We supply garages and tool-hire depots, and customers keep asking for a crane that lifts engines out of cars and folds away afterwards. We need a folding engine hoist: a hand-worked crane on wheels, with a boom and two legs that reach under the vehicle.

1. Volume: 2,400 a year.
2. Rated loads, with reach measured level from the boom's pivot to the hook: 2,000 kg at 0.85 m or more, 1,500 kg at 1.0 m, 1,000 kg at 1.15 m and 500 kg at 1.35 m.
3. With 2,000 kg at the short reach, the hook must work from 0.6 m above the floor or lower up to at least 1.6 m. With 500 kg at the long reach it must rise to at least 2.0 m.
4. One person lifts the load. Hand force is at most 450 N with 2,000 kg, anywhere in the lift, and the full lift takes no more than 300 pushes of the hand.
5. The load stays up with hands off, and comes down under the user's control.
6. The hoist should stop lifting before an overload can damage it.
7. The hook must stay inside the wheels at every reach.
8. The legs and everything on them stand no higher than 210 mm. Width in use is at most 1.25 m, with the wheels turned any way.
9. Folded, it stands on 1.1 x 1.1 m of floor, is under 1.9 m high and still rolls. One person folds it without tools.
10. Mass: 100 kg or less, so that two people can load it into a van.
11. Load-bearing parts keep a margin of 1.5 to yield at rated load.
12. It works on level concrete, in damp, oily workshops.

# The design

**What the four ratings ask of the frame**

The load moments about the pivot fall as the reach grows. I set the hook at 957, 1,142, 1,327 and 1,512 mm, and 2 t at 957 mm gives 19.6 kN x 0.957 m = 18.8 kNm, the largest of the four. That case sizes the boom, post and legs. The sliding extension is worst at 1 t, where the hook hangs 397 mm beyond the boom's mouth: 9.8 kN x 0.397 m = 3.9 kNm.

**A leaning post held back by straps**

A free-standing post of 70 x 70 x 5 tube would carry the whole moment at its foot. The hook hangs 615 mm ahead of the foot, so 19.6 x 0.615 = 12.1 kNm on a modulus of 25 cm³ is about 490 MPa, and even S460 yields at 460. I lean the post back 16.5 degrees and stay it with two flat straps that drop to the rear of the base. They stand 305 mm behind the foot, so they share 19.6 x 615 / 305 = 39.5 kN, or 20 kN each. At 8 mm thick they would have a margin of about 1.5, and slightly less at one edge of the lower bend. A wider strap would run that bend into the rail's corner, so I make them 10 mm thick: at least 1.5 x 10 / 8 = 1.9.

The post bolts to a crossmember through two M16 bolts. Sleeves welded into the tubes keep the bolts from crushing them.

**Where the ram pushes**

A hydraulic ram between post and boom gives the force, and holds it with hands off. I put its upper pin 295 mm from the pivot. At 400 mm the force would fall, but the same swing needs 616 mm of stroke from a ram only 628 mm long when closed, which leaves no room for its ends. At 295 mm, a 450 mm stroke on a 720 mm closed length swings the boom from 51 degrees below level to 50 above.

With 2 t and the boom level, the ram stands 295 mm off the pivot: 18.8 kNm / 0.295 m = 64 kN. With the boom right down the distance is only 133 mm, and the force rises to 95 kN. On the 45 mm bore that is 595 bar.

The 31.75 mm rod, counted bare over the full 1,170 mm, buckles at π²EI/L², or about 75 kN. The load there is 52 kN.

The ram's pins are 24 mm. At 95 kN their bending stress is about 525 MPa, against 900 for class 10.9. A 16 mm pin would see nearly 1,800.

**A boom that needs help above and below**

The boom is 60 x 80 x 4 tube. Alone, it would see 19.6 kN x 0.66 m = 13 kNm at the ram, or about 580 MPa. A 45 x 8 strap over an 82 mm strut turns it into a truss.

With the boom right down, 85 of the ram's 95 kN push along the boom toward the pivot, below the tube's axis. Two 8 mm doublers under the boom, butted to the ram's lugs, share this thrust with the bottom wall. I estimate about 205 MPa there, still to be tested.

The extension is 50 x 70 x 5 tube: 3.9 kNm on 18.7 cm³ is 208 MPa. Four holes at 185 mm pitch and one 16 mm pin set the reach.

**Legs that go under a car and then stand up**

A caster 112 mm high under a 70 mm tube puts the leg's top at 182 mm. A 125 mm wheel in place of the 89 mm one would take it to about 218. The legs splay by 10 degrees, which gives a wide front track from a narrow base.

With 2 t and the boom level, the front wheels would carry 5.9 kN each: 5.9 x 1.185 m = 7.0 kNm where the leg leaves its seat, or 280 MPa. A small caster under each seat clears the floor by 8 mm when empty and lands from about 1.5 t, by estimate. The front wheels then carry about 4.4 kN each, and the leg sees about 210 MPa, or 230 with the crane's own weight. A 3 mm wall would see about 320.

Legs that pull off would leave two long loose pieces to store. I hinge each one in an open-topped channel and hold it with a lock pin. The same pin holds the leg upright at 97 degrees, just past plumb. At the storage hole for it, the channel's 8 mm walls alone would come close to yield. Doublers of 10 mm, welded on both sides over the hinge and storage holes, make the wall (8 + 10) / 8 = 2.25 times as thick there. Equal pads at the lock holes let one pin length fit both places.

**Hand force against number of strokes**

The handle gives 500 mm against the plunger's 25 mm, a ratio of 20. The plunger moves 24.3 mm a stroke, and the ram needs 716 cm³.

- A 10 mm plunger needs 376 strokes, which is too many.
- A 16 mm plunger needs about 600 N, which is too much.
- A 12 mm plunger gives 2.7 cm³ a stroke, so 261 strokes, at 59.5 MPa x 113 mm² / 20 = 337 N before friction.

A ball check valve holds the load, and a screw with a 60 degree point lets it down. The overload valve opens at 650 bar. It is fed from between the pump's two check balls, so the hanging load never rests on it.

**Making 2,400 a year**

- **Tubes** are stock sections, sawn and drilled in jigs, so they have plain mitres and holes square to the walls. The chain's slot in boom and extension is milled.
- **Plates and straps** are laser-cut. The bent ones keep one thickness and an inside radius above it.
- **Base, post and boom** are MIG-welded in jigs and powder-coated, with play at the pins for the coat.
- **The valve base** is cast in ductile iron, then machined. It needs draft, and straight passages that can be drilled and plugged.
- **Ram and pump parts** are mostly turned, with thread reliefs and standard seal grooves. The rod is ground and chromed, and the cylinder honed after drilling.
- **The valve springs** are coiled from spring steel.
- **Bought:** casters, the chain with its proof-tested hook, pins, clips, bolts, seals, balls and plugs.

**Order of assembly**

Weld and coat the base, then pin on the legs and bolt on the casters. Bolt down the post, then the straps. Build the ram separately, test it under load and pin its foot to the post. Fit the boom on its pivot and join the rod to it. Slide in the extension, pin it and hang the chain. The handle stands on a peg at the post's foot.

**Check against the brief**

1. Volume: met; every process above suits 2,400 a year.
2. Loads and reach: reach met at 957, 1,142, 1,327 and 1,512 mm. Strength is under 11.
3. Hook height: met. About 0.41 to 1.89 m at short reach, and 2.32 m at long reach.
4. Effort: met by calculation, 337 N and 261 strokes. Friction should bring the force to about 375 N, to be tested.
5. Holding and lowering: to be tested, with ten minutes under load for each ram.
6. Overload: missed. The valve only limits the pressure in the ram. With the boom level and short it opens at about 3.2 t, and at longer reaches the user must keep to the ratings. The pump needs a bypass that the hook's load opens before any part yields, at a limit set by the boom pin's hole; it has to be worked out, and adds some weight. The model that follows doesn't have it yet, and it holds up the release.
7. Hook inside the wheels: met, by about 100 mm at full reach with the casters turned the worst way.
8. Legs: met. 182 mm at the tubes and 187 at the hinge clips; 1.10 m wide with the casters turned out.
9. Folded: size met, about 0.85 x 0.92 m and 1.66 m high with the boom down and in, on the four base casters. Folding needs no tools, but the lock pins carry the empty crane and may take 130 to 300 N to draw. To be tested; the pump handle can lever them out.
10. Mass: missed, at about 126 kg. The thick walls are the price of 2 t in weldable steel. Unpinning both legs for loading takes off 32 kg and leaves about 94, to be weighed again once the bypass under 6 and the braked casters add theirs; will the buyer accept that?
11. Margin of 1.5: met by estimate away from the boom's and extension's welds and pin holes, which the tests must prove. In S355 the post would have 1.3 with the boom right down, and the legs under 1.3 if a hollow floor keeps the middle casters from landing. Both are S460: the post has 1.3 x 460 / 355 = 1.7, and the legs 460 / 230 = 2.0, or 460 / (280 + 20) = 1.5 on a hollow floor, too close to trust untested. A grade 8 hook would have 1.4; the grade 10 one has 1.4 x 10 / 8 = 1.75. The straps come to about 1.9, and slightly less at one edge of the lower bend. The leg seats come to about 2 at the storage hole. Boom and extension come to about 1.7 away from welds and pin holes. All of these are to be tested.
12. Environment: powder coat, paint and plating; to be tested.

Two more weak spots remain. The casters have no brakes, so a parked hoist must be chocked. With 2 t and the boom fully up, each rear caster would carry 6.2 kN from the load alone, as the legs may then bend too little for the middle ones to share. That needs a test. The crane's own weight adds up to 0.6 kN, and a 600 kg caster bears only 5.9 kN. With 2 t and the boom level the middle ones take 9.8 - 4.4 = 5.4 kN each, nearly all of the rear ones' load. So all six are specified for 750 kg, or 7.4 kN. The rear and middle ones also need brakes, which the model doesn't have yet. Whether such casters are sold at the same heights must be checked, and that too holds up the release.

design.py (build123d, millimetres) builds the pieces and their assembly, and ends with product, the parts list, where each made piece names the folder of its shop programs. Part 1 of 2:

FILE: design.py
"""Folding engine hoist, 2 t: tube frame, telescopic boom, hand-pumped long ram."""
from math import acos, asin, atan2, copysign, cos, degrees, hypot, radians, sin, sqrt, tan

from build123d import *


S235, S355, S460, C45, ALLOY, FREE = "mild steel S235", "structural steel S355", "structural steel S460", "steel C45", "alloy steel 42CrMo4", "free-cutting steel 11SMnPb30"

# Rated 2, 1.5, 1 and 0.5 t at the four boom holes. 2 t puts 64 kN (400 bar) on the ram with the boom level, 95 kN (600 bar) with it right down.
# Stock hollow sections: width, height, wall, corner radius
CROSS_TUBE, FRAME_TUBE, MEMBER_TUBE = (70, 70, 2.5, 6), (70, 70, 5, 8), (70, 70, 8, 12)
BOOM_TUBE, EXTENSION_TUBE = (60, 80, 4, 7), (50, 70, 5, 8)
BLOCK_TUBE, STRUT_TUBE = (60, 60, 8, 12), (40, 40, 3, 6)
HALF = FRAME_TUBE[0] / 2
PLATE, LUG, BEND_R, CORNER_R = 8, 12, 10, 5
PIN_D, PIN_HOLE, PIVOT_D, PIVOT_HOLE = 16, 16.5, 24, 24.5
CLEVIS = {PIN_D: (25, 4.5, 4), PIVOT_D: (36, 6, 6.3)}  # ISO 2341: head, its height, cross hole
HINGE_PIN, LOCK_PIN, BOOM_PIN = (PIN_D, 120, 6), (PIN_D, 135, 21), (PIN_D, 70, 6)  # diameter, length, cross hole from the tip: the clips stand 3 to 6 off, for the scatter of bent and welded forks
STRAP_BOLT, PIVOT_PIN, RAM_PIN = (PIN_D, 120, 6), (PIVOT_D, 100, 9), (PIVOT_D, 75, 9)
LOCK_POINT, PULL_AT, PULL_R = (6, 18), 10.5, 17.5  # a lock pin's point draws the holes into line; the pump handle fits its ring, and levers it out
RING_AT, RING_R, LINCH_OUT = (-19, 0, -2.7), 17, 61  # linch pins of the pins that are drawn by hand
M16_HOLE, M8_HOLE = 17.5, 9
SLEEVE_D, SLEEVE_WALL, SLEEVE_HOLE = 24, 3.5, 24.1  # sleeves, welded in and dressed flush, keep the M16 bolts from crushing the tubes

# Base: places along a leg are measured from the front of the cross tube
CASTER_H, SMALL_CASTER_H, WHEEL_D, SMALL_WHEEL_D = 112, 92, 89, 76  # the small casters clear the floor by 8; from about 1.5 t they land and relieve the legs
CASTER_HOLES, SMALL_CASTER_HOLES, CASTER_PLATE, TRAIL = (80, 32), (76, 40), 3, 26  # hole patterns
LOCK_WASHER = (8.4, 15, 0.8)  # DIN 6798 A, under the short screws of the small casters
BASE_Z = CASTER_H + HALF
CROSS_L, REAR_CASTER_Y, RAIL_Y, SPLAY = 890, 390, 185, 10
SEAT_FROM, SEAT_TO, SEAT_GAP, SEAT_PLAY = 130, 505, 4, 1  # the welding jig clamps the rail to the seat's inner flange
SEAT_HALF, SEAT_UNDER = HALF + SEAT_PLAY + PLATE, HALF + SEAT_GAP + PLATE
SEAT_DOUBLER, DOUBLER_T, PAD_D = (88, 54), 10, 45  # doublers over the hinge and storage holes; pads of the same thickness at the lock holes, so that the lock pin fits both
SEAT_OUT = SEAT_HALF + DOUBLER_T
HINGE_S, HINGE_UP, LOCK_S = 260, 10, 470
STORE_AHEAD, STORE_UP = 29, 7
MIDDLE_CASTER_S, FRONT_CASTER_S, LEG_TIP = 435, 1690, 1750
FOLD, RAIL_BEVEL, TAIL, TAIL_BEVEL = 97, 25, 19, 6  # the cuts that let the leg swing up past plumb
RAIL_L = HINGE_S - (HALF - HINGE_UP) * tan(radians(FOLD / 2)) - 0.2 - HALF * tan(radians(RAIL_BEVEL))
LEG_L = LEG_TIP - HINGE_S
POST_X = -368
MEMBER_HALF = RAIL_Y - POST_X * tan(radians(SPLAY)) - (HALF + PLATE) / cos(radians(SPLAY))

# Post
FOOT_SIZE, FOOT_BOLT_Y, FOOT_Z = (86, 204), 80, BASE_Z + HALF + PLATE
POST_L, LEAN = 1205, 16.5
TOP_X, TOP_Z = POST_X + POST_L * sin(radians(LEAN)), FOOT_Z + POST_L * cos(radians(LEAN))
CHEEK_W, CHEEK_TOP, PIVOT_UP, SPACER = 78, 33, 59, (24.3, 37, 4)
CHEEK_LAP, CHEEK_TAIL = 60, 46  # the cheeks lap down the sides of the post
RAM_FOOT_AT, RAM_FOOT_OUT, FOOT_LUG_R, FOOT_LUG_SPAN, LUG_Y = 272, 54, 27, (-68, 30), 17
PEG_D, PEG_L, PEG_AT, PEG_LEAN = 19, 90, (19, -59), 13  # peg for the stowed handle
HANDLE_D, HANDLE_WALL, HANDLE_L, NOTCH, GRIP_D, GRIP_L = 25, 2.5, 555, (5, 9), 30, 100

# Rear straps: they hang plumb from the post's bolt and turn to lie on the splayed rails
STRAP_W, STRAP_T, STRAP_R, STRAP_AT, STRAP_END, TOP_KNEE, LOW_KNEE = 40, 10, 12, 1075, 28, 21, 49
STRAP_X, STRAP_Z = POST_X + STRAP_AT * sin(radians(LEAN)), FOOT_Z + STRAP_AT * cos(radians(LEAN))
STRAP_S = (-STRAP_X + (HALF + STRAP_T / 2) * sin(radians(SPLAY))) / cos(radians(SPLAY))
STRAP_OUT = RAIL_Y + STRAP_S * sin(radians(SPLAY)) + (HALF + STRAP_T / 2) * (cos(radians(SPLAY)) - 1)
STRAP_DROP = STRAP_Z - BASE_Z - TOP_KNEE - LOW_KNEE
STRAP_TILT = atan2(STRAP_OUT, STRAP_DROP)
STRAP_FOLD = acos(cos(STRAP_TILT) * cos(radians(SPLAY)))
STRAP_SKEW = asin(sin(radians(SPLAY)) / sin(STRAP_FOLD))
STRAP_SWAY = STRAP_SKEW - asin(cos(STRAP_TILT) * sin(STRAP_SKEW))
STRAP_L = hypot(STRAP_OUT, STRAP_DROP) + TOP_KNEE + LOW_KNEE

# Boom: x runs from the pivot to the tip
DROOP, BOOM_UP, BOOM_FROM, BOOM_TO, BLOCK_END = 18, 70, -45, 930, 34
BOOM_UNDER, BOOM_TOP = BOOM_UP - BOOM_TUBE[1] / 2, BOOM_UP + BOOM_TUBE[1] / 2
SETTINGS, FIRST_HOLE, HOLE_PITCH = 4, 243, 185
EXTENSION_FROM, EXTENSION_TO = 165, 1007
CHAIN_AT, CHAIN_DOWN, CHAIN_SLOT = 957, 18, (78, 36, 8)  # the chain swings in a slot under the extension and the boom's mouth
STRUT_AT, STRUT_H, TRUSS_W, TRUSS_FLAT, TRUSS_R = 337, 82, 45, 24, 20
TRUSS_LINE = [(-15, 0), (40, 0), (STRUT_AT - TRUSS_FLAT, STRUT_H), (STRUT_AT + TRUSS_FLAT, STRUT_H), (835, 0), (890, 0)]
ROD_AT, ROD_UNDER, BOOM_LUG = 295, 26, (120, 50, 50)
DOUBLER_L, TONGUE_L = ROD_AT - (BOOM_LUG[0] + BLOCK_TUBE[1]) / 2, 35  # doublers under the boom, behind and ahead of the lugs, bear the ram's thrust with the boom right down
LINKS, LINK_WIRE, LINK_PITCH, LINK_W = 6, 8, 40, 34  # long links, wide enough for the bolt
HOOK_EYE, HOOK_WIRE, HOOK_TIP, HOOK_T = 13, 11, 30, 22  # forged grade 10 grab hook: its throat passes the chain's wire, and it fits between two links

# Ram: z runs up its axis from the lower pin
CLOSED, STROKE, BORE, ROD_D, ROD_END = 720, 450, 45, 31.75, 19
EYE_D, EYE_END, EYE_TOP, COLLAR_D = 32, -20, 30, 40
BODY_D, BODY_Z, BODY_TOP, DRAFT, CAST_R = 92, 36, 86, 1.5, 3
FLOOR_Z, TANK_SEAT_Z, GALLERY_Z, GALLERY_D = 62, 80, 50, 7
CYLINDER_D, CYLINDER_PITCH, CYLINDER_TOP, CYLINDER_THREAD, SEAL_T = 56, 1.5, 600, 18, 2
RECESS_D, RECESS = 52.3, 1  # centres the copper ring under the cylinder
CYLINDER_L = CYLINDER_TOP - FLOOR_Z - SEAL_T
TANK_D, TANK_WALL, FLANGE_Z, FILLER_D, FILLER_Z = 80, 2, 608, 8, 500  # filled to the filler hole: 870 cm3, of which the stroke takes 716
TANK_SEAT_D, SPIGOT_D, UNDERCUT_D, UNDERCUT_W = TANK_D + 0.4, TANK_D - 2 * TANK_WALL - 0.6, CYLINDER_D + 0.6, 3
TANK_L = FLANGE_Z - TANK_SEAT_Z - 2 * SEAL_T
NUT_SKIRT, NUT_FLANGE, NUT_CONE, NUT_TOP, NUT_TOP_D, NUT_AF, NUT_HEX = -16, 8, 18, 37, 60, 55, 14
ROD_BORE, ROD_GROOVE = ROD_D + 0.1, (ROD_D + 5, 18, 21.6)
STUD_D, STUD_PITCH, STUD_NECK, STUD_L, STUD_LAND, STEP_D = 20, 1.5, 17.8, 29, 2.5, 25  # the land centres the retainer
CUP_L, CUP_ROOM, BACK_UP_T = 10, 11, 2
PISTON_TOP = CYLINDER_TOP - STROKE - FLOOR_Z
PISTON_D, PISTON_BORE, PISTON_L, RETAINER_D, RETAINER_T = BORE - 0.1, STEP_D + 0.1, PISTON_TOP - STUD_L - CUP_ROOM - BACK_UP_T, BORE - 2, 3
ROD_L = CLOSED - FLOOR_Z
BLEED_D, BLEED_Z, VENT_Z = 1.2, FLOOR_Z + STUD_L + CUP_ROOM - CUP_L + STROKE - 2, CYLINDER_TOP - 22

# Pump and valves: plunger seal, passages
PUMP_X, PUMP_Y, PUMP_FRONT, PUMP_SIDES, BOSS_W, BOSS_TOP = -66, 20, -85, (-30, 44), 26, 64
LEVER, LINK_Z, LINK_L, LINK_END, THIN, SMALL_PIN, SMALL_HOLE = 25, 97, 54, 8, 3, 8, 8.2
PUMP_UP, PUMP_DOWN, JAW_DOWN, STOP_BACK = 33, -25.2, 9, 26  # on the way up the socket's tail lands on a third pin in the links
STOP_AT = Vector(JAW_DOWN + SMALL_PIN / 2, -STOP_BACK).rotate(Axis.Z, PUMP_UP)
EAR, SPOT_D, SPOT_Z, BARREL_Z = 22, 29, 84.5, 86  # the spot face clears the corners of the barrel's hexagon as it is screwed down
BARREL_AF, BARREL_L, BARREL_THREAD, BARREL_NECK, BARREL_STUB, BARREL_NOSE, PUMP_BORE = 24, 41, 18, 15.8, 21, (16, 26.5), 12
LEAD_ANGLE, LEAD_L, LEAD_R, BORE_CHAMFER = 15, 2.5, 0.4, 0.5  # the plunger's ring goes in from above, through an ISO 3601-2 lead-in with rounded edges; the bore's lower end is chamfered
LEAD_D = PUMP_BORE + 2 * LEAD_L * tan(radians(LEAD_ANGLE))
PLUNGER_D, PLUNGER_L, HEAD_D, HEAD_SPAN = 11.96, 79, 16, (-12, 1.5 * SMALL_PIN)  # plunger and barrel reach the floor of their pocket: 1.4 cm3 are left of 4.1, so the pump clears itself of air
PLUNGER_GROOVE, PLUNGER_BACK_UP = (8.7, 4, 8.1), 1.4
DOME_FROM = sqrt(HEAD_SPAN[1] ** 2 - (HEAD_D / 2) ** 2)  # the head is domed about its pin, so that the socket rocks over it
SOCKET_D, SOCKET_WALL, SOCKET_SPAN, SOCKET_UP, SOCKET_STOP, JAW_Y = 32, 3, (-30, 52), 29, 18, 8.5  # the handle seats on a cross pin
JAW_UP = SOCKET_UP - sqrt((SOCKET_D / 2) ** 2 - JAW_Y**2)
PORT_X, PORT_Y, PORT_D, FEED_Y, FEED_D, RELEASE_Y, RELIEF_X, RELIEF_Y = 12, 31, 4, 17, 3.5, -61, -44, 86
PLUG_D, PLUG_PITCH, PLUG_L, PLUG_RING, PLUG_SPOT, VALVE_FACE, RELIEF_FACE = 12, 1.5, 12, 1.5, 19, -23, 83  # DIN 908 plugs on copper rings
RELIEF_D, RELIEF_SPOT = 14, 40  # the overload valve's bore admits the holders of its seat's drill and reamer; its boss is faced right across
RELIEF_BORE = RELIEF_D - PLUG_PITCH
CHAMBER_D, OUTLET_Y, INLET_D, INLET_Y, SUCTION_D = PLUG_D - PLUG_PITCH, 10, 6.5, 24, 4
RELEASE_SEAT, RELEASE_DRILL, RELEASE_BORE, RELEASE_LEAD, RELEASE_FLOOR, RELIEF_SEAT, RELIEF_FLOOR = 4.5, 9, 12, 14, -19, 2, 27
POINT = tan(radians(31))  # depth of a drill's point per radius
OUTLET_BALL, INLET_BALL, RELIEF_BALL, BALL_LIFT = 8, 5, 3, 2  # each sits on the edge of a reamed hole, and is struck once to coin its seat
OUTLET_AT = OUTLET_Y + (CHAMBER_D - INLET_D) / 2 * POINT - sqrt(OUTLET_BALL**2 - INLET_D**2) / 2
INLET_AT = INLET_Y + (INLET_D - SUCTION_D) / 2 * POINT - sqrt(INLET_BALL**2 - SUCTION_D**2) / 2
RELIEF_AT = RELIEF_FLOOR - (RELIEF_BORE - RELIEF_SEAT) / 2 * POINT + sqrt(RELIEF_BALL**2 - RELIEF_SEAT**2) / 2
# Passages: mouth, direction, drills (diameter, depth), tap (diameter, pitch, depth).
# The overload valve is fed from between the pump's two balls and spills into the suction gallery, so it never carries the hanging load.
GALLERIES = [
    *[((PUMP_FRONT, y, GALLERY_Z), (1, 0, 0), [(GALLERY_D, -PORT_X - PUMP_FRONT)], (8, 1, 11)) for y in (0, PORT_Y)],
    ((PUMP_FRONT, FEED_Y, GALLERY_Z), (1, 0, 0), [(GALLERY_D, 12.5), (FEED_D, RELIEF_X + 1 - PUMP_FRONT)], (8, 1, 11)),
]
PUMP_VALVES = ((PUMP_X, VALVE_FACE, GALLERY_Z), (0, 1, 0), [(CHAMBER_D, OUTLET_Y - VALVE_FACE), (INLET_D, INLET_Y - VALVE_FACE), (SUCTION_D, PORT_Y - VALVE_FACE)], (PLUG_D, PLUG_PITCH, 14))
RELIEF_VALVE = ((RELIEF_X, RELIEF_FACE, GALLERY_Z), (0, -1, 0), [(RELIEF_BORE, RELIEF_FACE - RELIEF_FLOOR), (RELIEF_SEAT, RELIEF_FACE - FEED_Y)], (RELIEF_D, PLUG_PITCH, 25))
RELEASE_VALVE = ((-PORT_X, RELEASE_Y, GALLERY_Z), (0, 1, 0), [(RELEASE_BORE, 11), (RELEASE_DRILL, RELEASE_FLOOR - RELEASE_Y), (RELEASE_SEAT, -RELEASE_Y)], (10, 1, 28))
SIDE_PASSAGES = [*GALLERIES, PUMP_VALVES, RELIEF_VALVE, RELEASE_VALVE]
PORTS = [(-PORT_X, 0, FLOOR_Z), (-PORT_X, PORT_Y, TANK_SEAT_Z), (-PORT_X, -PORT_Y, TANK_SEAT_Z)]
BARREL_DRILL, BARREL_DEPTH, BARREL_TAP = 16.5, 25.5, 22
# Release screw, from its point outward
NEEDLE_TIP, NEEDLE_D, NEEDLE_THREAD, NEEDLE_NECK, NEEDLE_LAND = 1.5, 6, (20, 33), 8.4, (11.9, 36)  # thread M10 x 1
NEEDLE_GROOVE, NEEDLE_L, CROSS_PIN = (9.6, 37.5, 39.6), 60, (4, SOCKET_D, 55)
NEEDLE_CONE = (NEEDLE_D - NEEDLE_TIP) / 2 / tan(radians(30))
NEEDLE_AT = RELEASE_FLOOR + (RELEASE_DRILL - RELEASE_SEAT) / 2 * POINT + (RELEASE_SEAT - NEEDLE_TIP) / 2 / tan(radians(30))
GUIDE_D, GUIDE_SPAN, GUIDE_STEM, GUIDE_L, GUIDE_CUP, ADJUSTER_L = RELIEF_BORE - 0.5, (9, 11.5), 5, 15.5, 2.6, 10
GUIDE_AT = RELIEF_AT + RELIEF_BALL / sqrt(2) - GUIDE_CUP / 2
# Springs: where they begin along y; wire, outside, active coils, free length, fitted length
OUTLET_FROM, INLET_FROM, RELIEF_FROM = VALVE_FACE - PLUG_RING + PLUG_L, OUTLET_AT + sqrt(OUTLET_BALL**2 - 3.7**2) / 2, GUIDE_AT + GUIDE_SPAN[1]
OUTLET_SPRING = (0.5, 7, 8, 23, OUTLET_AT - sqrt(OUTLET_BALL**2 - 6**2) / 2 - OUTLET_FROM)  # opens at 0.35 bar
INLET_SPRING = (0.25, 4.2, 12, 12, INLET_AT - sqrt(INLET_BALL**2 - 3.7**2) / 2 - INLET_FROM)  # at 0.12 bar
RELIEF_SPRING = (1.8, 9.2, 8, 29.3, 23.1)  # at 650 bar, set by a screw under the plug

ON_END = (Align.CENTER, Align.CENTER, Align.MIN)
HANGING = (Align.CENTER, Align.CENTER, Align.MAX)


def tube(section, x0, x1, start=(0, 0), end=(0, 0), cross=(), cross_d=PIN_HOLE):
    """A box tube along x with sawn ends (mitre, bevel), and holes (x, z) through both side walls."""
    w, h, wall, r = section
    with BuildPart() as p:
        with BuildSketch(Plane.YZ.offset(x0 - w)):
            RectangleRounded(w, h, r)
            RectangleRounded(w - 2 * wall, h - 2 * wall, r - wall, mode=Mode.SUBTRACT)
        extrude(amount=x1 - x0 + 2 * w)
        for x, (mitre, bevel), keep in ((x0, start, Keep.TOP), (x1, end, Keep.BOTTOM)):
            split(bisect_by=Plane((x, 0, 0), z_dir=(1, -tan(radians(mitre)), -tan(radians(bevel)))), keep=keep)
        for x, z in cross:
            with Locations((x, 0, z)):
                Cylinder(cross_d / 2, w + 2, rotation=(90, 0, 0), mode=Mode.SUBTRACT)
    return p.part


def turned(*profile):
    """A solid of revolution about z from (diameter, z) corners."""
    with BuildPart() as p:
        with BuildSketch(Plane.XZ):
            Polygon(*[(d / 2, z) for d, z in profile], align=None)
        revolve()
    return p.part


def ring(bore, outside, height):
    return turned((bore, 0), (outside, 0), (outside, height), (bore, height))


def drilled(d, depth):
    """The room that a twist drill leaves, from z = 0 along +z."""
    return turned((0, -2), (d, -2), (d, depth), (0, depth + d / 2 * POINT))


def caster_holes(x, pattern=CASTER_HOLES):
    return [(x + i * pattern[0] / 2, j * pattern[1] / 2) for i in (-1, 1) for j in (-1, 1)]


# ---- Base and legs

def make_cross_tube():
    with BuildPart() as p:
        add(tube(CROSS_TUBE, -CROSS_L / 2, CROSS_L / 2))
        with Locations(*caster_holes(-REAR_CASTER_Y), *caster_holes(REAR_CASTER_Y)):
            Cylinder(M8_HOLE / 2, HALF, align=HANGING, mode=Mode.SUBTRACT)
    return p.part


def make_rail(side):
    return tube(FRAME_TUBE, 0, RAIL_L, (-side * SPLAY, 0), (0, RAIL_BEVEL), [(STRAP_S, 0)], SLEEVE_HOLE)


def make_near_rail():
    return make_rail(-1)


def make_far_rail():
    return make_rail(1)


SEAT_HOLES = [(HINGE_S, HINGE_UP), (HINGE_S + STORE_AHEAD, HINGE_UP + STORE_UP), (LOCK_S, 0)]
STORE_IN_LEG = Vector(STORE_AHEAD, STORE_UP).rotate(Axis.Z, -FOLD)
LEG_HOLES = [(0, HINGE_UP), (STORE_IN_LEG.X, HINGE_UP + STORE_IN_LEG.Y), (LOCK_S - HINGE_S, 0)]


def make_leg_seat():
    with BuildPart() as p:
        with BuildSketch(Plane.YZ.offset(SEAT_FROM)):
            with Locations((0, 2 * HALF - SEAT_UNDER)):
                RectangleRounded(2 * SEAT_HALF, 4 * HALF, BEND_R + PLATE)
                RectangleRounded(2 * (SEAT_HALF - PLATE), 4 * HALF - 2 * PLATE, BEND_R, mode=Mode.SUBTRACT)
        extrude(amount=SEAT_TO - SEAT_FROM)
        split(bisect_by=Plane.XY.offset(HALF), keep=Keep.BOTTOM)
        with BuildSketch(Plane.XZ):
            with Locations(*SEAT_HOLES):
                Circle(PIN_HOLE / 2)
        extrude(amount=SEAT_HALF, both=True, mode=Mode.SUBTRACT)
        with Locations(*caster_holes(MIDDLE_CASTER_S, SMALL_CASTER_HOLES)):  # tapped M8
            Cylinder(4, SEAT_UNDER, align=HANGING, mode=Mode.SUBTRACT)
    return p.part


def make_seat_doubler():
    with BuildPart() as p:
        with BuildSketch():
            with Locations((STORE_AHEAD / 2, -HINGE_UP / 2)):
                RectangleRounded(*SEAT_DOUBLER, CORNER_R)
            with Locations((0, 0), (STORE_AHEAD, STORE_UP)):
                Circle(PIN_HOLE / 2, mode=Mode.SUBTRACT)
        extrude(amount=DOUBLER_T / 2, both=True)
    return p.part


def make_lock_pad():
    return ring(PIN_HOLE, PAD_D, DOUBLER_T)

def make_crossmember():
    with BuildPart() as p:
        add(tube(MEMBER_TUBE, -MEMBER_HALF, MEMBER_HALF, (-SPLAY, 0), (SPLAY, 0)))
        with Locations((-FOOT_BOLT_Y, 0), (FOOT_BOLT_Y, 0)):
            Cylinder(SLEEVE_HOLE / 2, 2 * HALF, mode=Mode.SUBTRACT)
    return p.part


def make_bolt_sleeve():
    return ring(SLEEVE_D - 2 * SLEEVE_WALL, SLEEVE_D, 2 * HALF)


def make_leg():
    with BuildPart() as p:
        add(tube(FRAME_TUBE, -TAIL, LEG_L, (0, -TAIL_BEVEL), cross=LEG_HOLES))
        with Locations(*caster_holes(FRONT_CASTER_S - HINGE_S)):
            Cylinder(M8_HOLE / 2, HALF, align=HANGING, mode=Mode.SUBTRACT)
    return p.part


# ---- Post

def make_foot_plate():
    with BuildPart() as p:
        with BuildSketch():
            RectangleRounded(*FOOT_SIZE, CORNER_R)
            with Locations(*[(0, s * FOOT_BOLT_Y) for s in (-1, 1)]):
                Circle(M16_HOLE / 2, mode=Mode.SUBTRACT)
            Circle(PLATE / 2, mode=Mode.SUBTRACT)  # vents the post
        extrude(amount=PLATE)
    return p.part


def make_post():
    return tube(FRAME_TUBE, 0, POST_L, (0, -LEAN), (0, -LEAN), [(STRAP_AT, 0)], SLEEVE_HOLE)


def make_post_cap():
    with BuildPart() as p:
        with BuildSketch():
            RectangleRounded(CHEEK_W, 2 * HALF, 2)
        extrude(amount=PLATE)
    return p.part


def make_pivot_cheek():
    x, foot = CHEEK_W / 2, -PIVOT_UP - CHEEK_LAP
    with BuildPart() as p:
        with BuildSketch() as s:
            Polygon((-x, foot), (CHEEK_TAIL - x, foot), (x, -PIVOT_UP), (x, CHEEK_TOP), (-x, CHEEK_TOP), align=None)
            fillet(s.vertices(), CORNER_R)
            Circle(PIVOT_HOLE / 2, mode=Mode.SUBTRACT)
        extrude(amount=PLATE / 2, both=True)
    return p.part

def make_post_lug():
    roots = [Vector(x, -RAM_FOOT_OUT) for x in FOOT_LUG_SPAN]
    chin, top = [(v.normalized() * FOOT_LUG_R).rotate(Axis.Z, s * degrees(acos(FOOT_LUG_R / v.length))) for v, s in zip(roots, (-1, 1))]
    with BuildPart() as p:
        with BuildSketch():
            with BuildLine():
                Polyline(chin, *roots, top)
                ThreePointArc(top, (0, FOOT_LUG_R), chin)
            make_face()
            Circle(PIVOT_HOLE / 2, mode=Mode.SUBTRACT)
        extrude(amount=LUG / 2, both=True)
    return p.part


def make_handle_peg():
    with BuildPart() as p:
        with Locations((0, 0, PEG_L)):
            Cylinder(PEG_D / 2, PEG_L + PEG_D, align=HANGING)
        split(bisect_by=Plane((0, 0, 0), z_dir=(-tan(radians(PEG_LEAN)), 0, 1)))
    return p.part


def strap_blank():
    with BuildSketch() as s:
        with Locations((STRAP_L / 2, 0)):
            RectangleRounded(STRAP_L + 2 * STRAP_END, STRAP_W, CORNER_R)
        with Locations((0, 0), (STRAP_L, LOW_KNEE * sin(STRAP_SWAY))):
            Circle(M16_HOLE / 2, mode=Mode.SUBTRACT)
    return s.sketch


def strap_bends(side):
    """Place along the blank, skew of the bend line, angle."""
    return [(STRAP_L - LOW_KNEE, degrees(STRAP_SKEW), side * degrees(STRAP_FOLD)), (TOP_KNEE, 0, -side * degrees(STRAP_TILT))]


def fold(part, at, skew, angle):
    """Bends up what lies beyond a line across a strip."""
    r, ahead = STRAP_R + STRAP_T / 2, Vector(1, 0, 0).rotate(Axis.Z, skew)
    arc = ahead * r * radians(abs(angle))
    start = Vector(at, 0, 0) - arc / 2
    axis = Axis(start + Vector(0, 0, copysign(r, angle)), ahead.cross(Vector(0, 0, 1)))
    cut = lambda f: Plane(start + arc * f, z_dir=ahead)
    wrap = lambda shape, f: (Pos(arc * -f) * shape).rotate(axis, angle * f)
    knee = Solid.make_loft([wrap(section(part, cut(f)), f).wire() for f in (0, 0.5, 1)])
    return [part.split(cut(0), Keep.BOTTOM), knee, wrap(part.split(cut(1), Keep.TOP), 1)]


def make_strap(side):
    strip = extrude(strap_blank(), STRAP_T / 2, both=True)
    for bend in strap_bends(side):
        lengths = fold(strip, *bend)
        with BuildPart() as p:
            add(lengths)
        strip = p.part
    return strip


def make_near_strap():
    return make_strap(-1)


def make_far_strap():
    return make_strap(1)


# ---- Boom

BOOM_HOLES = [(FIRST_HOLE + k * HOLE_PITCH, 0) for k in range(SETTINGS)]


def chain_slot():
    with BuildPart() as p:
        with BuildSketch():
            with Locations((CHAIN_AT, 0)):
                RectangleRounded(*CHAIN_SLOT)
        extrude(amount=-BOOM_TUBE[1])
    return p.part


def make_boom():
    with BuildPart() as p:
        add(tube(BOOM_TUBE, BOOM_FROM, BOOM_TO, cross=BOOM_HOLES))
        add(chain_slot(), mode=Mode.SUBTRACT)
    return p.part


def make_pivot_block():
    return tube(BLOCK_TUBE, -BLOCK_END, BOOM_UNDER, cross=[(0, 0)], cross_d=PIVOT_HOLE)


def make_strut():
    return tube(STRUT_TUBE, 0, STRUT_H)


def make_truss_strap():
    with BuildPart() as p:
        with BuildSketch(Plane.XZ):
            with BuildLine():
                FilletPolyline([(x, z + PLATE / 2) for x, z in TRUSS_LINE], radius=TRUSS_R + PLATE / 2)
            trace(line_width=PLATE)
        extrude(amount=TRUSS_W / 2, both=True)
    return p.part


def make_boom_lug():
    root, tip, height = BOOM_LUG
    with BuildPart() as p:
        with BuildSketch() as s:
            Polygon((-tip / 2, ROD_UNDER - height), (tip / 2, ROD_UNDER - height), (root / 2, ROD_UNDER), (-root / 2, ROD_UNDER), align=None)
            fillet(s.vertices().group_by(Axis.Y)[0], 2 * CORNER_R)
            Circle(PIVOT_HOLE / 2, mode=Mode.SUBTRACT)
        extrude(amount=LUG / 2, both=True)
    return p.part


def make_boom_doubler():
    """Welded along both corners of the boom. Its shoulders are butt-welded to the lugs; its tongue spaces them, and ends short of the rod's eye."""
    with BuildPart() as p:
        with BuildSketch():
            Rectangle(DOUBLER_L, BOOM_TUBE[0], align=(Align.MIN, Align.CENTER))
            Rectangle(TONGUE_L, 2 * LUG_Y, align=(Align.MAX, Align.CENTER))
        extrude(amount=PLATE)
    return p.part


def make_extension():
    with BuildPart() as p:
        add(tube(EXTENSION_TUBE, EXTENSION_FROM, EXTENSION_TO, cross=[BOOM_HOLES[0], (CHAIN_AT, -CHAIN_DOWN)]))
        add(chain_slot(), mode=Mode.SUBTRACT)
    return p.part


# ---- Ram

def make_casting():
    """The valve base as it leaves the sand, parted at the underside of its body."""
    with BuildPart() as p:
        with BuildSketch(Plane.XY.offset(BODY_Z)) as plan:
            Circle(BODY_D / 2)
            with Locations((PUMP_FRONT, PUMP_SIDES[0])):
                RectangleRounded(-PUMP_FRONT, PUMP_SIDES[1] - PUMP_SIDES[0], 8, align=Align.MIN)
            fillet(plan.vertices().filter_by(lambda v: abs(hypot(v.X, v.Y) - BODY_D / 2) < 0.01 and v.X < 0), 5)
        extrude(amount=BODY_TOP - BODY_Z, taper=DRAFT)
        for x, y in ((-PORT_X, RELEASE_Y), (RELIEF_X, RELIEF_Y)):
            with BuildPart() as boss:
                with BuildSketch(Plane.XY.offset(BODY_Z)):
                    with Locations((x, y / 2)):
                        RectangleRounded(BOSS_W, abs(y), 4)
                extrude(amount=BOSS_TOP - BODY_Z, taper=DRAFT)
                fillet(boss.edges().group_by(Axis.Z)[-1], CAST_R)
            fillet(p.edges(Select.NEW).filter_by(lambda e: e.center().Z > BODY_Z + 1), CAST_R)
        with BuildPart() as ear:
            with BuildSketch(Plane.XY.offset(BODY_TOP)):
                with Locations((PUMP_X, PUMP_Y - LEVER)):
                    RectangleRounded(EAR, 20, 3)
            extrude(amount=LINK_Z + 10 - BODY_TOP, taper=DRAFT)
            fillet(ear.edges().group_by(Axis.Z)[-1], 2)
        with BuildSketch(Plane.XY.offset(BODY_Z)):
            Circle(COLLAR_D / 2)
        extrude(amount=EYE_END - BODY_Z, taper=DRAFT)
        fillet([e for f in p.faces().filter_by(Plane.XY) for root in f.inner_wires() for e in root.edges()], CAST_R)
    return p.part


def make_valve_base():
    ledge = FLOOR_Z + RECESS
    with BuildPart() as p:
        add(make_casting())
        add(turned((0, EYE_END - 3), (0, EYE_END), (EYE_D - 4, EYE_END), (EYE_D, EYE_END + 2), (EYE_D, EYE_TOP), (COLLAR_D, EYE_TOP), (COLLAR_D, EYE_END - 3)), mode=Mode.SUBTRACT)
        add(turned((0, BODY_TOP + 1), (TANK_SEAT_D, BODY_TOP + 1), (TANK_SEAT_D, TANK_SEAT_Z), (CYLINDER_D + 1, TANK_SEAT_Z), (CYLINDER_D, TANK_SEAT_Z - 0.5),
                   (CYLINDER_D, ledge + UNDERCUT_W), (UNDERCUT_D, ledge + UNDERCUT_W), (UNDERCUT_D, ledge), (RECESS_D, ledge), (RECESS_D, FLOOR_Z), (0, FLOOR_Z)), mode=Mode.SUBTRACT)
        Cylinder(PIVOT_HOLE / 2, EYE_D, rotation=(90, 0, 0), mode=Mode.SUBTRACT)
        with Locations((PUMP_X, PUMP_Y - LEVER, LINK_Z)):
            Cylinder(SMALL_HOLE / 2, EAR, rotation=(0, 90, 0), mode=Mode.SUBTRACT)
        with Locations((PUMP_X, PUMP_Y, SPOT_Z)):
            Cylinder(SPOT_D / 2, 3, align=ON_END, mode=Mode.SUBTRACT)
            Cylinder(BARREL_DRILL / 2, BARREL_DEPTH, align=HANGING, mode=Mode.SUBTRACT)
        down = [((PUMP_X, PUMP_Y, SPOT_Z), (0, 0, -1), [(PORT_D, SPOT_Z - GALLERY_Z)], (BARREL_THREAD, 1.5, BARREL_TAP))]
        down += [(port, (0, 0, -1), [(PORT_D, port[2] - GALLERY_Z)], None) for port in PORTS]
        for mouth, along, drills, tap in SIDE_PASSAGES + down:
            with Locations(Plane(mouth, z_dir=along)):
                for d, depth in drills:
                    add(drilled(d, depth), mode=Mode.SUBTRACT)
                if tap:
                    Cylinder(tap[0] / 2, tap[2], align=ON_END, mode=Mode.SUBTRACT)
        for (mouth, along, _, _), spot in ((PUMP_VALVES, PLUG_SPOT), (RELIEF_VALVE, RELIEF_SPOT)):
            with Locations(Plane(mouth, z_dir=along)):
                Cylinder(spot / 2, 10, align=HANGING, mode=Mode.SUBTRACT)
        with Locations(Plane(RELEASE_VALVE[0], z_dir=RELEASE_VALVE[1])):
            Cone(RELEASE_LEAD / 2, 0, RELEASE_LEAD / 2, align=ON_END, mode=Mode.SUBTRACT)
    return p.part


def make_cylinder():
    """M56 x 1.5 at both ends, honed after its holes are drilled. At full stroke the cup passes the bleed hole, and the oil runs back."""
    d, top = CYLINDER_D, CYLINDER_L
    with BuildPart() as p:
        add(turned((BORE, 0), (d - 2, 0), (d, 1), (d, top - 1), (d - 2, top), (BORE + 2, top), (BORE, top - 3)))
        with Locations(*[(BORE / 2 - 2, 0, z - FLOOR_Z - SEAL_T) for z in (BLEED_Z, VENT_Z)]):
            Cylinder(BLEED_D / 2, d, rotation=(0, 90, 0), align=ON_END, mode=Mode.SUBTRACT)
    return p.part


def make_reservoir():
    with BuildPart() as p:
        add(ring(TANK_D - 2 * TANK_WALL, TANK_D, TANK_L))
        with Locations((0, 0, FILLER_Z - TANK_SEAT_Z - SEAL_T)):
            Cylinder(FILLER_D / 2, TANK_D, rotation=(-90, 0, 0), align=ON_END, mode=Mode.SUBTRACT)
    return p.part


def make_top_nut():
    groove, g0, g1 = ROD_GROOVE
    with BuildPart() as p:
        add(turned((CYLINDER_D + 1, NUT_SKIRT), (SPIGOT_D - 2, NUT_SKIRT), (SPIGOT_D, NUT_SKIRT + 1), (SPIGOT_D, NUT_FLANGE), (TANK_D, NUT_FLANGE), (TANK_D, NUT_CONE),
                   (NUT_TOP_D, NUT_TOP), (ROD_BORE, NUT_TOP), (ROD_BORE, g1), (groove, g1), (groove, g0), (ROD_BORE, g0), (ROD_BORE, 0),
                   (UNDERCUT_D, 0), (UNDERCUT_D, -UNDERCUT_W), (CYLINDER_D, -UNDERCUT_W), (CYLINDER_D, NUT_SKIRT + 0.5)))
        with BuildSketch(Plane.XY.offset(NUT_TOP)):
            Circle(TANK_D / 2)
            RegularPolygon(NUT_AF / 2, 6, major_radius=False, mode=Mode.SUBTRACT)
        extrude(amount=-NUT_HEX, mode=Mode.SUBTRACT)
    return p.part


def make_rod():
    land = STUD_L - STUD_LAND
    with BuildPart() as p:
        add(turned((0, 0), (STUD_NECK, 0), (STUD_D, 1.1), (STUD_D, land - UNDERCUT_W), (STUD_NECK, land - UNDERCUT_W), (STUD_NECK, land), (STUD_D, land), (STUD_D, STUD_L), (STEP_D - 1, STUD_L), (STEP_D, STUD_L + 0.8),
                   (STEP_D, PISTON_TOP), (ROD_D, PISTON_TOP), (ROD_D, ROD_L + ROD_END - 3), (ROD_D - 3, ROD_L + ROD_END), (0, ROD_L + ROD_END)))
        with Locations((0, 0, ROD_L)):
            Cylinder(PIVOT_HOLE / 2, ROD_D, rotation=(90, 0, 0), mode=Mode.SUBTRACT)
    return p.part


def make_piston():
    """Guides the rod, and stops it against the top nut. Its edges behind the cup stay square."""
    with BuildPart() as p:
        add(ring(PISTON_BORE, PISTON_D, PISTON_L))
        chamfer(p.edges().group_by(Axis.Z)[-1], 0.5)
    return p.part


def make_retainer():
    with BuildPart() as p:
        with BuildSketch():
            Circle(RETAINER_D / 2)
            Circle((STUD_D + 0.3) / 2, mode=Mode.SUBTRACT)
        extrude(amount=RETAINER_T)
    return p.part


def make_pump_barrel():
    (nose, end), r = BARREL_NOSE, PUMP_BORE / 2
    lead_in = [(r, BARREL_L - LEAD_L), (LEAD_D / 2, BARREL_L)]
    with BuildPart() as p:
        with BuildSketch():
            RegularPolygon(BARREL_AF / 2, 6, major_radius=False)
        extrude(amount=BARREL_L)
        add(turned((0, -end), (nose, -end), (nose, -BARREL_STUB), (BARREL_THREAD, 1 - BARREL_STUB), (BARREL_THREAD, -UNDERCUT_W), (BARREL_NECK, -UNDERCUT_W), (BARREL_NECK, 0), (0, 0)))
        with BuildSketch(Plane.XZ) as s:
            Polygon((0, -end), (r + BORE_CHAMFER, -end), (r, BORE_CHAMFER - end), *lead_in, (BARREL_AF, BARREL_L), (0, BARREL_L + 1), align=None)
            fillet([s.vertices().sort_by_distance(corner)[0] for corner in lead_in], LEAD_R)
        revolve(mode=Mode.SUBTRACT)
    return p.part


def make_plunger():
    (groove, g0, g1), (under, top), tip = PLUNGER_GROOVE, HEAD_SPAN, -PLUNGER_L
    with BuildPart() as p:
        add(turned((0, tip), (PLUNGER_D - 1.6, tip), (PLUNGER_D, tip + 0.8), (PLUNGER_D, tip + g0), (groove, tip + g0), (groove, tip + g1), (PLUNGER_D, tip + g1),
                   (PLUNGER_D, under), (HEAD_D, under), (HEAD_D, DOME_FROM), (0, DOME_FROM)))
        with BuildSketch(Plane.XZ):
            Circle(top)
            with Locations((0, DOME_FROM)):
                Rectangle(top, top, align=Align.MIN, mode=Mode.INTERSECT)
        revolve()
        Cylinder(SMALL_HOLE / 2, HEAD_D, rotation=(0, 90, 0), mode=Mode.SUBTRACT)
    return p.part


LINK_HOLES = [(0, 0), (LINK_L, 0), (STOP_AT.X, STOP_AT.Y)]


def make_pump_link():
    with BuildPart() as p:
        with BuildSketch():
            Polygon(*reversed(LINK_HOLES), align=None)
            offset(amount=LINK_END)
            with Locations(*LINK_HOLES):
                Circle(SMALL_HOLE / 2, mode=Mode.SUBTRACT)
        extrude(amount=THIN / 2, both=True)
    return p.part


def make_socket_cheek():
    with BuildPart() as p:
        with BuildSketch() as s:
            Polygon((-STOP_BACK - 8, -JAW_DOWN), (LEVER + 9, -JAW_DOWN), (LEVER + 20, JAW_UP), (SOCKET_SPAN[0] + 4, JAW_UP), align=None)
            fillet(s.vertices().group_by(Axis.Y)[0], CORNER_R)
            with Locations((0, 0), (LEVER, 0)):
                Circle(SMALL_HOLE / 2, mode=Mode.SUBTRACT)
        extrude(amount=THIN / 2, both=True)
    return p.part


def make_socket_tube():
    with BuildPart() as p:
        add(ring(SOCKET_D - 2 * SOCKET_WALL, SOCKET_D, SOCKET_SPAN[1] - SOCKET_SPAN[0]))
        with Locations((0, 0, SOCKET_STOP)):
            Cylinder(CROSS_PIN[0] / 2, SOCKET_D + 2, rotation=(90, 0, 0), mode=Mode.SUBTRACT)
    return p.part

def make_spring_guide():
    """Its cupped stem keeps the overload ball on centre, and leaves the suction gallery open."""
    z0, z1 = GUIDE_SPAN
    return turned((0, GUIDE_CUP / 2), (GUIDE_CUP, 0), (GUIDE_STEM, 0), (GUIDE_STEM, z0), (GUIDE_D, z0), (GUIDE_D, z1), (GUIDE_STEM, z1), (GUIDE_STEM, GUIDE_L), (0, GUIDE_L))


def make_release_screw():
    (t0, t1), (land, l0), (groove, g0, g1), (pin, _, pin_at) = NEEDLE_THREAD, NEEDLE_LAND, NEEDLE_GROOVE, CROSS_PIN
    with BuildPart() as p:
        add(turned((0, 0), (NEEDLE_TIP, 0), (NEEDLE_D, NEEDLE_CONE), (NEEDLE_D, t0), (NEEDLE_NECK, t0), (10, t0 + 0.8), (10, t1), (NEEDLE_NECK, t1), (NEEDLE_NECK, l0),
                   (land, l0), (land, g0), (groove, g0), (groove, g1), (land, g1), (land, NEEDLE_L), (0, NEEDLE_L)))
        with Locations((0, 0, pin_at)):
            Cylinder(pin / 2, land, rotation=(0, 90, 0), mode=Mode.SUBTRACT)
    return p.part


def spring(wire, outside, coils, free, fitted):
    return ring(outside - 2 * wire, outside, fitted)


def make_outlet_spring():
    return spring(*OUTLET_SPRING)


def make_inlet_spring():
    return spring(*INLET_SPRING)


def make_relief_spring():
    return spring(*RELIEF_SPRING)


def make_handle():
    with BuildPart() as p:
        add(ring(HANDLE_D - 2 * HANDLE_WALL, HANDLE_D, HANDLE_L))
        with BuildSketch(Plane.XZ):  # takes the release screw's cross pin
            SlotOverall(2 * NOTCH[1], NOTCH[0], rotation=90)
        extrude(amount=HANDLE_D, both=True, mode=Mode.SUBTRACT)
    return p.part


# ---- Bought parts

def hexagon(af, height):
    with BuildPart() as p:
        with BuildSketch():
            RegularPolygon(af / 2, 6, major_radius=False)
        extrude(amount=height)
        add(turned((0, 0), (af, 0), (1.2 * af, af / 12), (1.2 * af, height - af / 12), (af, height), (0, height)), mode=Mode.INTERSECT)
    return p.part


def bolt(d, length, af, head):
    return hexagon(af, head) + turned((0, -length), (d - 1.2, -length), (d, 0.6 - length), (d, 0), (0, 0))


def nut(d, af, height):
    return hexagon(af, height) - Cylinder(d / 2, height, align=ON_END)


def lock_nut(d, af, height, overall):
    return nut(d, af, height) + turned((d, height), (0.94 * af, height), (0.8 * af, overall), (d, overall))


def cross_hole(d, length, from_tip):
    return Pos(0, 0, from_tip - length)


def cross_drilled(shank, d, length, from_tip):
    return shank - cross_hole(d, length, from_tip) * Cylinder(CLEVIS[d][2] / 2, d + 2, rotation=(0, 90, 0))

def clevis_pin(d, length, from_tip, point=None):
    (head, height, _), (tip, taper) = CLEVIS[d], point or (d - 3, 2)
    return cross_drilled(turned((0, -length), (tip, -length), (d, taper - length), (d, 0), (head, 0), (head, height - 1.5), (head - 3, height), (0, height)), d, length, from_tip)


def ring_pin():
    return clevis_pin(*LOCK_PIN, LOCK_POINT) + Cylinder(5, PULL_AT + 4.5, align=ON_END) - Pos(0, 0, PULL_AT) * Cylinder(2.3, 12, rotation=(90, 0, 0))


def hairpin_clip(d, wire):
    """Its bow presses on the pin, and draws its straight leg against the side of the cross hole."""
    slack = CLEVIS[d][2] - wire
    size = (d + wire - slack) / 19
    with BuildPart() as p:
        with BuildLine() as path:
            Line((24, 0), (-24, 0))
            ThreePointArc((-24, 0), (-30.5, 6.5), (-24, 13))
            FilletPolyline((-24, 13), (-20, 13), (-11, 3.5), (0, 12), (11, 3.5), (22, 11), radius=4)
        with BuildSketch(Plane.YZ.offset(24)):
            Circle(wire / 2 / size)
        sweep(path=path.wire())
    return Pos(0, slack / 2) * scale(p.part, size, about=(0, 0, 0))


def linch_pin():
    with BuildPart() as p:
        with Locations((-PIN_D / 2 - 7.5, 0, -2.5)):
            Box(15, 7, 8)
        with Locations((RING_AT[0], 0, 0)):
            Cylinder(1.9, 43, rotation=(0, 90, 0), align=ON_END)
        with Locations(RING_AT):
            Cylinder(1.3, 8, rotation=(90, 0, 0), mode=Mode.SUBTRACT)
    return p.part


def grooved_pin(grip):
    return turned((0, -grip - 2.5), (SMALL_PIN, -grip - 2.5), (SMALL_PIN, -grip - 0.75), (6, -grip - 0.75), (6, -grip), (SMALL_PIN, -grip), (SMALL_PIN, 0), (12, 0), (12, 2), (0, 2))


def e_clip():
    return ring(6, 12, 0.7) - Pos(6, 0) * Box(12, 5.2, 2)


def caster_plate(pattern):
    with BuildPart() as p:
        with BuildSketch():
            RectangleRounded(pattern[0] + 18, 58, 7)
            with Locations(*caster_holes(0, pattern)):
                Circle(M8_HOLE / 2, mode=Mode.SUBTRACT)
        extrude(amount=-CASTER_PLATE)
        Cylinder(23, 9.9, align=HANGING)
        add(turned((0, -16), (20, -16), (20, -13.1), (12, -13.1), (12, 0), (0, 0)))
    return p.part


def caster_fork(height, wheel):
    axle = (-TRAIL, wheel / 2 - height)
    with BuildPart() as p:
        with BuildSketch(Plane.XZ) as s:
            Polygon((-25, -10), (-TRAIL - 15, axle[1] - 12), (4 - TRAIL, axle[1] - 12), (27, -20), (27, -10), align=None)
            fillet(s.vertices().group_by(Axis.Y)[0], 10)
        extrude(amount=19, both=True)
        with Locations((0, 0, -13)):
            Box(wheel, 31, height, align=HANGING, mode=Mode.SUBTRACT)
        add(turned((0, -13), (54, -13), (54, -10), (0, -10)))
        Cylinder(6.1, 30, mode=Mode.SUBTRACT)
        with Locations(Pos(axle[0], 0, axle[1]) * Rot(90, 0, 0)):
            add(turned((0, -21), (10, -21), (14, -19), (10, -19), (10, 19), (14, 19), (10, 21), (0, 21)))
    return p.part


def caster_wheel(d):
    half = [(10.2, 15), (22, 15), (24, 3), (d - 13, 3), (d - 10, 13), (d - 4, 13), (d, 11)]
    with BuildPart() as p:
        add(turned(*half, *[(a, -z) for a, z in reversed(half)]))
        with PolarLocations(0.27 * d, 6):
            Cylinder(0.065 * d, 30, mode=Mode.SUBTRACT)
    return p.part


def chain_link():
    path = SlotOverall(LINK_PITCH + LINK_WIRE, LINK_W - LINK_WIRE).wire()
    return sweep((path ^ 0) * Circle(LINK_WIRE / 2), path)


def grab_hook():
    corners = [(14, -8, 4), (48, -22, 20), (67, -13, 14), (67, 13, 14), (50, 22, 14), (HOOK_TIP, 22, 4), (HOOK_TIP, 10.5, 4), (54, 4, 4.5), (51.5, -6, 4.5), (14, 5, 4)]
    with BuildPart() as p:
        with BuildSketch() as s:
            Polygon(*[c[:2] for c in corners], align=None)
            for x, y, r in corners:
                fillet(s.vertices().sort_by_distance((x, y))[0], r)
        extrude(amount=HOOK_T / 2, both=True)
        fillet(p.edges().filter_by(Plane.XY), 3)
        with Locations((HOOK_EYE / 2, 0)):
            Torus((HOOK_EYE + HOOK_WIRE) / 2, HOOK_WIRE / 2)
    return p.part


def socket_plug(d, length, socket, collar=None):
    head = [(collar, 0), (collar, 3), (0, 3)] if collar else [(0, 0)]
    return turned((0, -length), (d - 1.2, -length), (d, 0.6 - length), (d, 0), *head) - Pos(0, 0, head[-1][1]) * extrude(RegularPolygon(socket / 2, 6, major_radius=False), -0.8 * socket)


def grip():
    with BuildPart() as p:
        add(turned((HANDLE_D - 0.6, 5 - GRIP_L), (GRIP_D, 5 - GRIP_L), (GRIP_D, 5), (0, 5), (0, 0), (HANDLE_D - 0.6, 0)))
        fillet(p.edges().sort_by(Axis.Z)[-1], 3)
    return p.part


def across(x, y, z=0, turn=0):
    """The place of a pin or bolt whose head bears on the face at y."""
    return Pos(x, y, z) * Rot(copysign(90, -y), 0, 0) * Rot(0, 0, turn)


def under(place, grip):
    """The far face of what a bolt passes through."""
    return place * Pos(0, 0, -grip) * Rot(180, 0, 0)


def at(place, *point):
    return list((place * Pos(*point)).position)


def way(place, *direction):
    return list((place * Pos(*direction)).position - place.position)


if __name__ == "__main__":
    SIDES = (-1, 1)  # near, far
    rails = [Pos(0, s * RAIL_Y, BASE_Z) * Rot(0, 0, 180 - s * SPLAY) for s in SIDES]
    seats = [r * Pos(0, -s * SEAT_PLAY) for r, s in zip(rails, SIDES)]
    post = Pos(POST_X, 0, FOOT_Z) * Rot(0, LEAN - 90, 0)
    boom = Pos(TOP_X, 0, TOP_Z + PIVOT_UP) * Rot(0, -DROOP, 0) * Rot(0, 0, 180)
    ram_foot, rod_eye = Vector(at(post, RAM_FOOT_AT, 0, HALF + RAM_FOOT_OUT)), Vector(at(boom, ROD_AT, 0, BOOM_UNDER - ROD_UNDER))
    out = (rod_eye - ram_foot).length - CLOSED
    ram = Pos(ram_foot) * Rot(0, degrees(atan2(rod_eye.X - ram_foot.X, rod_eye.Z - ram_foot.Z)), 0)
    rod = ram * Pos(0, 0, FLOOR_Z + out)
    stowed = Pos(POST_X, 0, FOOT_Z) * Pos(*PEG_AT) * Rot(0, PEG_LEAN, 0)
    handle = stowed * Pos(0, 0, HANDLE_D / 2 * tan(radians(PEG_LEAN)))
    socket = ram * Pos(PUMP_X, PUMP_Y - LEVER, LINK_Z + LINK_L) * Rot(0, 0, 90)
    plunger = ram * Pos(PUMP_X, PUMP_Y, LINK_Z + LINK_L)
    valves = ram * Pos(PUMP_X, 0, GALLERY_Z) * Rot(-90, 0, 0)
    relief = ram * Pos(RELIEF_X, 0, GALLERY_Z) * Rot(-90, 0, 0)
    release = ram * Pos(-PORT_X, NEEDLE_AT, GALLERY_Z) * Rot(90, 0, 0)
    plugs = [valves * Pos(0, 0, VALVE_FACE) * Rot(180, 0, 0), relief * Pos(0, 0, RELIEF_FACE)]
    cross_pins = [release * Pos(0, 0, CROSS_PIN[2]) * Rot(0, 90, 0), socket * across(SOCKET_SPAN[0] + SOCKET_STOP, 0, SOCKET_UP)]
    link_y, pump_grips = JAW_Y + 1.5 * THIN + 0.5, (2 * (JAW_Y + 2 * THIN) + 1.5, 2 * (JAW_Y + THIN) + 0.5)
    link_pins = [socket * across(ahead, link_y + THIN / 2, -down) for down, ahead in LINK_HOLES]
    plunger_pin = socket * across(LEVER, JAW_Y + THIN)

    hinge_pins = [r * across(HINGE_S, s * SEAT_OUT, HINGE_UP, 90 * s) for r, s in zip(seats, SIDES)]
    strap_bolt, pivot_pin = post * across(STRAP_AT, HALF + STRAP_T, turn=180), boom * across(0, -HALF - PLATE, turn=130)
    ram_pins = [ram * across(0, LUG_Y + LUG, turn=-12), rod * across(0, LUG_Y + LUG, ROD_L, -22)]
    lock_pins = [r * across(LOCK_S, -s * SEAT_OUT, 0, -90 * s) for r, s in zip(seats, SIDES)]
    pulls = [p * Pos(0, 0, PULL_AT) for p in lock_pins]
    boom_pin = boom * across(FIRST_HOLE, BOOM_TUBE[0] / 2, BOOM_UP, 90)
    clips = [p * cross_hole(*size) for pins, size in ((hinge_pins, HINGE_PIN), ([strap_bolt], STRAP_BOLT), ([pivot_pin], PIVOT_PIN), (ram_pins, RAM_PIN)) for p in pins]
    linches = [p * cross_hole(*size) for p, size in zip(lock_pins + [boom_pin], (LOCK_PIN, LOCK_PIN, BOOM_PIN))]
    bolts = [(Pos(POST_X, s * FOOT_BOLT_Y, FOOT_Z), 2 * HALF + PLATE) for s in SIDES] + [(r * across(STRAP_S, -s * (HALF + STRAP_T)), 2 * HALF + STRAP_T) for r, s in zip(rails, SIDES)]
    sleeves = [under(p, grip) for p, grip in bolts] + [under(strap_bolt, 2 * HALF + STRAP_T)]
    washers = [under(p, grip) for p, grip in bolts] + [under(strap_bolt, 2 * (HALF + STRAP_T))]
    chain_bolt = boom * across(CHAIN_AT, EXTENSION_TUBE[0] / 2, BOOM_UP - CHAIN_DOWN)
    eye = boom * Pos(CHAIN_AT, 0, BOOM_UP - CHAIN_DOWN)
    hanging = Pos(eye.position) * Pos(0, 0, PIN_D / 2) * Rot(0, 90, 0)

    rear_plates = [Pos(HALF, s * REAR_CASTER_Y, CASTER_H) * Rot(0, 0, 90) for s in SIDES]
    front_plates = [r * Pos(FRONT_CASTER_S, 0, -HALF) for r in seats]
    small_plates = [r * Pos(MIDDLE_CASTER_S, 0, -SEAT_UNDER) for r in seats]
    forks = [p * Rot(0, 0, 90) for p in rear_plates] + front_plates + small_plates
    wheels = [f * Pos(-TRAIL, 0, d / 2 - h) * Rot(90, 0, 0) for f, (h, d) in zip(forks, [(CASTER_H, WHEEL_D)] * 4 + [(SMALL_CASTER_H, SMALL_WHEEL_D)] * 2)]
    caster_nuts = [under(p * Pos(*hole), CASTER_PLATE) for p in rear_plates + front_plates for hole in caster_holes(0)]
    caster_bolts = [under(n, CASTER_PLATE + t[2]) for n, t in zip(caster_nuts, [CROSS_TUBE] * 8 + [FRAME_TUBE] * 8)]
    screws = [under(p * Pos(*hole), CASTER_PLATE) for p in small_plates for hole in caster_holes(0, SMALL_CASTER_HOLES)]

    seat, sleeve, leg, cheek, post_lug, boom_lug, doubler = make_leg_seat(), make_bolt_sleeve(), make_leg(), make_pivot_cheek(), make_post_lug(), make_boom_lug(), make_boom_doubler()
    pump_link, socket_cheek, link, clip, big_clip, eclip = make_pump_link(), make_socket_cheek(), chain_link(), hairpin_clip(PIN_D, 3), hairpin_clip(PIVOT_D, 4), e_clip()
    hinge_pin, lock_pin, ram_pin, link_pin = clevis_pin(*HINGE_PIN), ring_pin(), clevis_pin(*RAM_PIN), grooved_pin(pump_grips[0])
    tank_seal, taper_plug = ring(SPIGOT_D, TANK_D, SEAL_T + 0.5), socket_plug(8, 8, 4)
    spacer, pull_ring, cross_pin = ring(*SPACER), Torus(PULL_R, 1.5), Pos(0, 0, -CROSS_PIN[1] / 2) * ring(2.4, *CROSS_PIN[:2])
    bolt16, washer16, nut16 = bolt(16, 100, 24, 10), ring(17, 30, 3), nut(16, 24, 14.8)
    bolt8, short8, nut8 = bolt(8, 20, 13, 5.3), bolt(8, 12, 13, 5.3), lock_nut(8, 13, 6.8, 9.2)
    plate, small_plate, fork, small_fork = caster_plate(CASTER_HOLES), caster_plate(SMALL_CASTER_HOLES), caster_fork(CASTER_H, WHEEL_D), caster_fork(SMALL_CASTER_H, SMALL_WHEEL_D)

    wheel, small_wheel, lock_washer = caster_wheel(WHEEL_D), caster_wheel(SMALL_WHEEL_D), ring(*LOCK_WASHER)
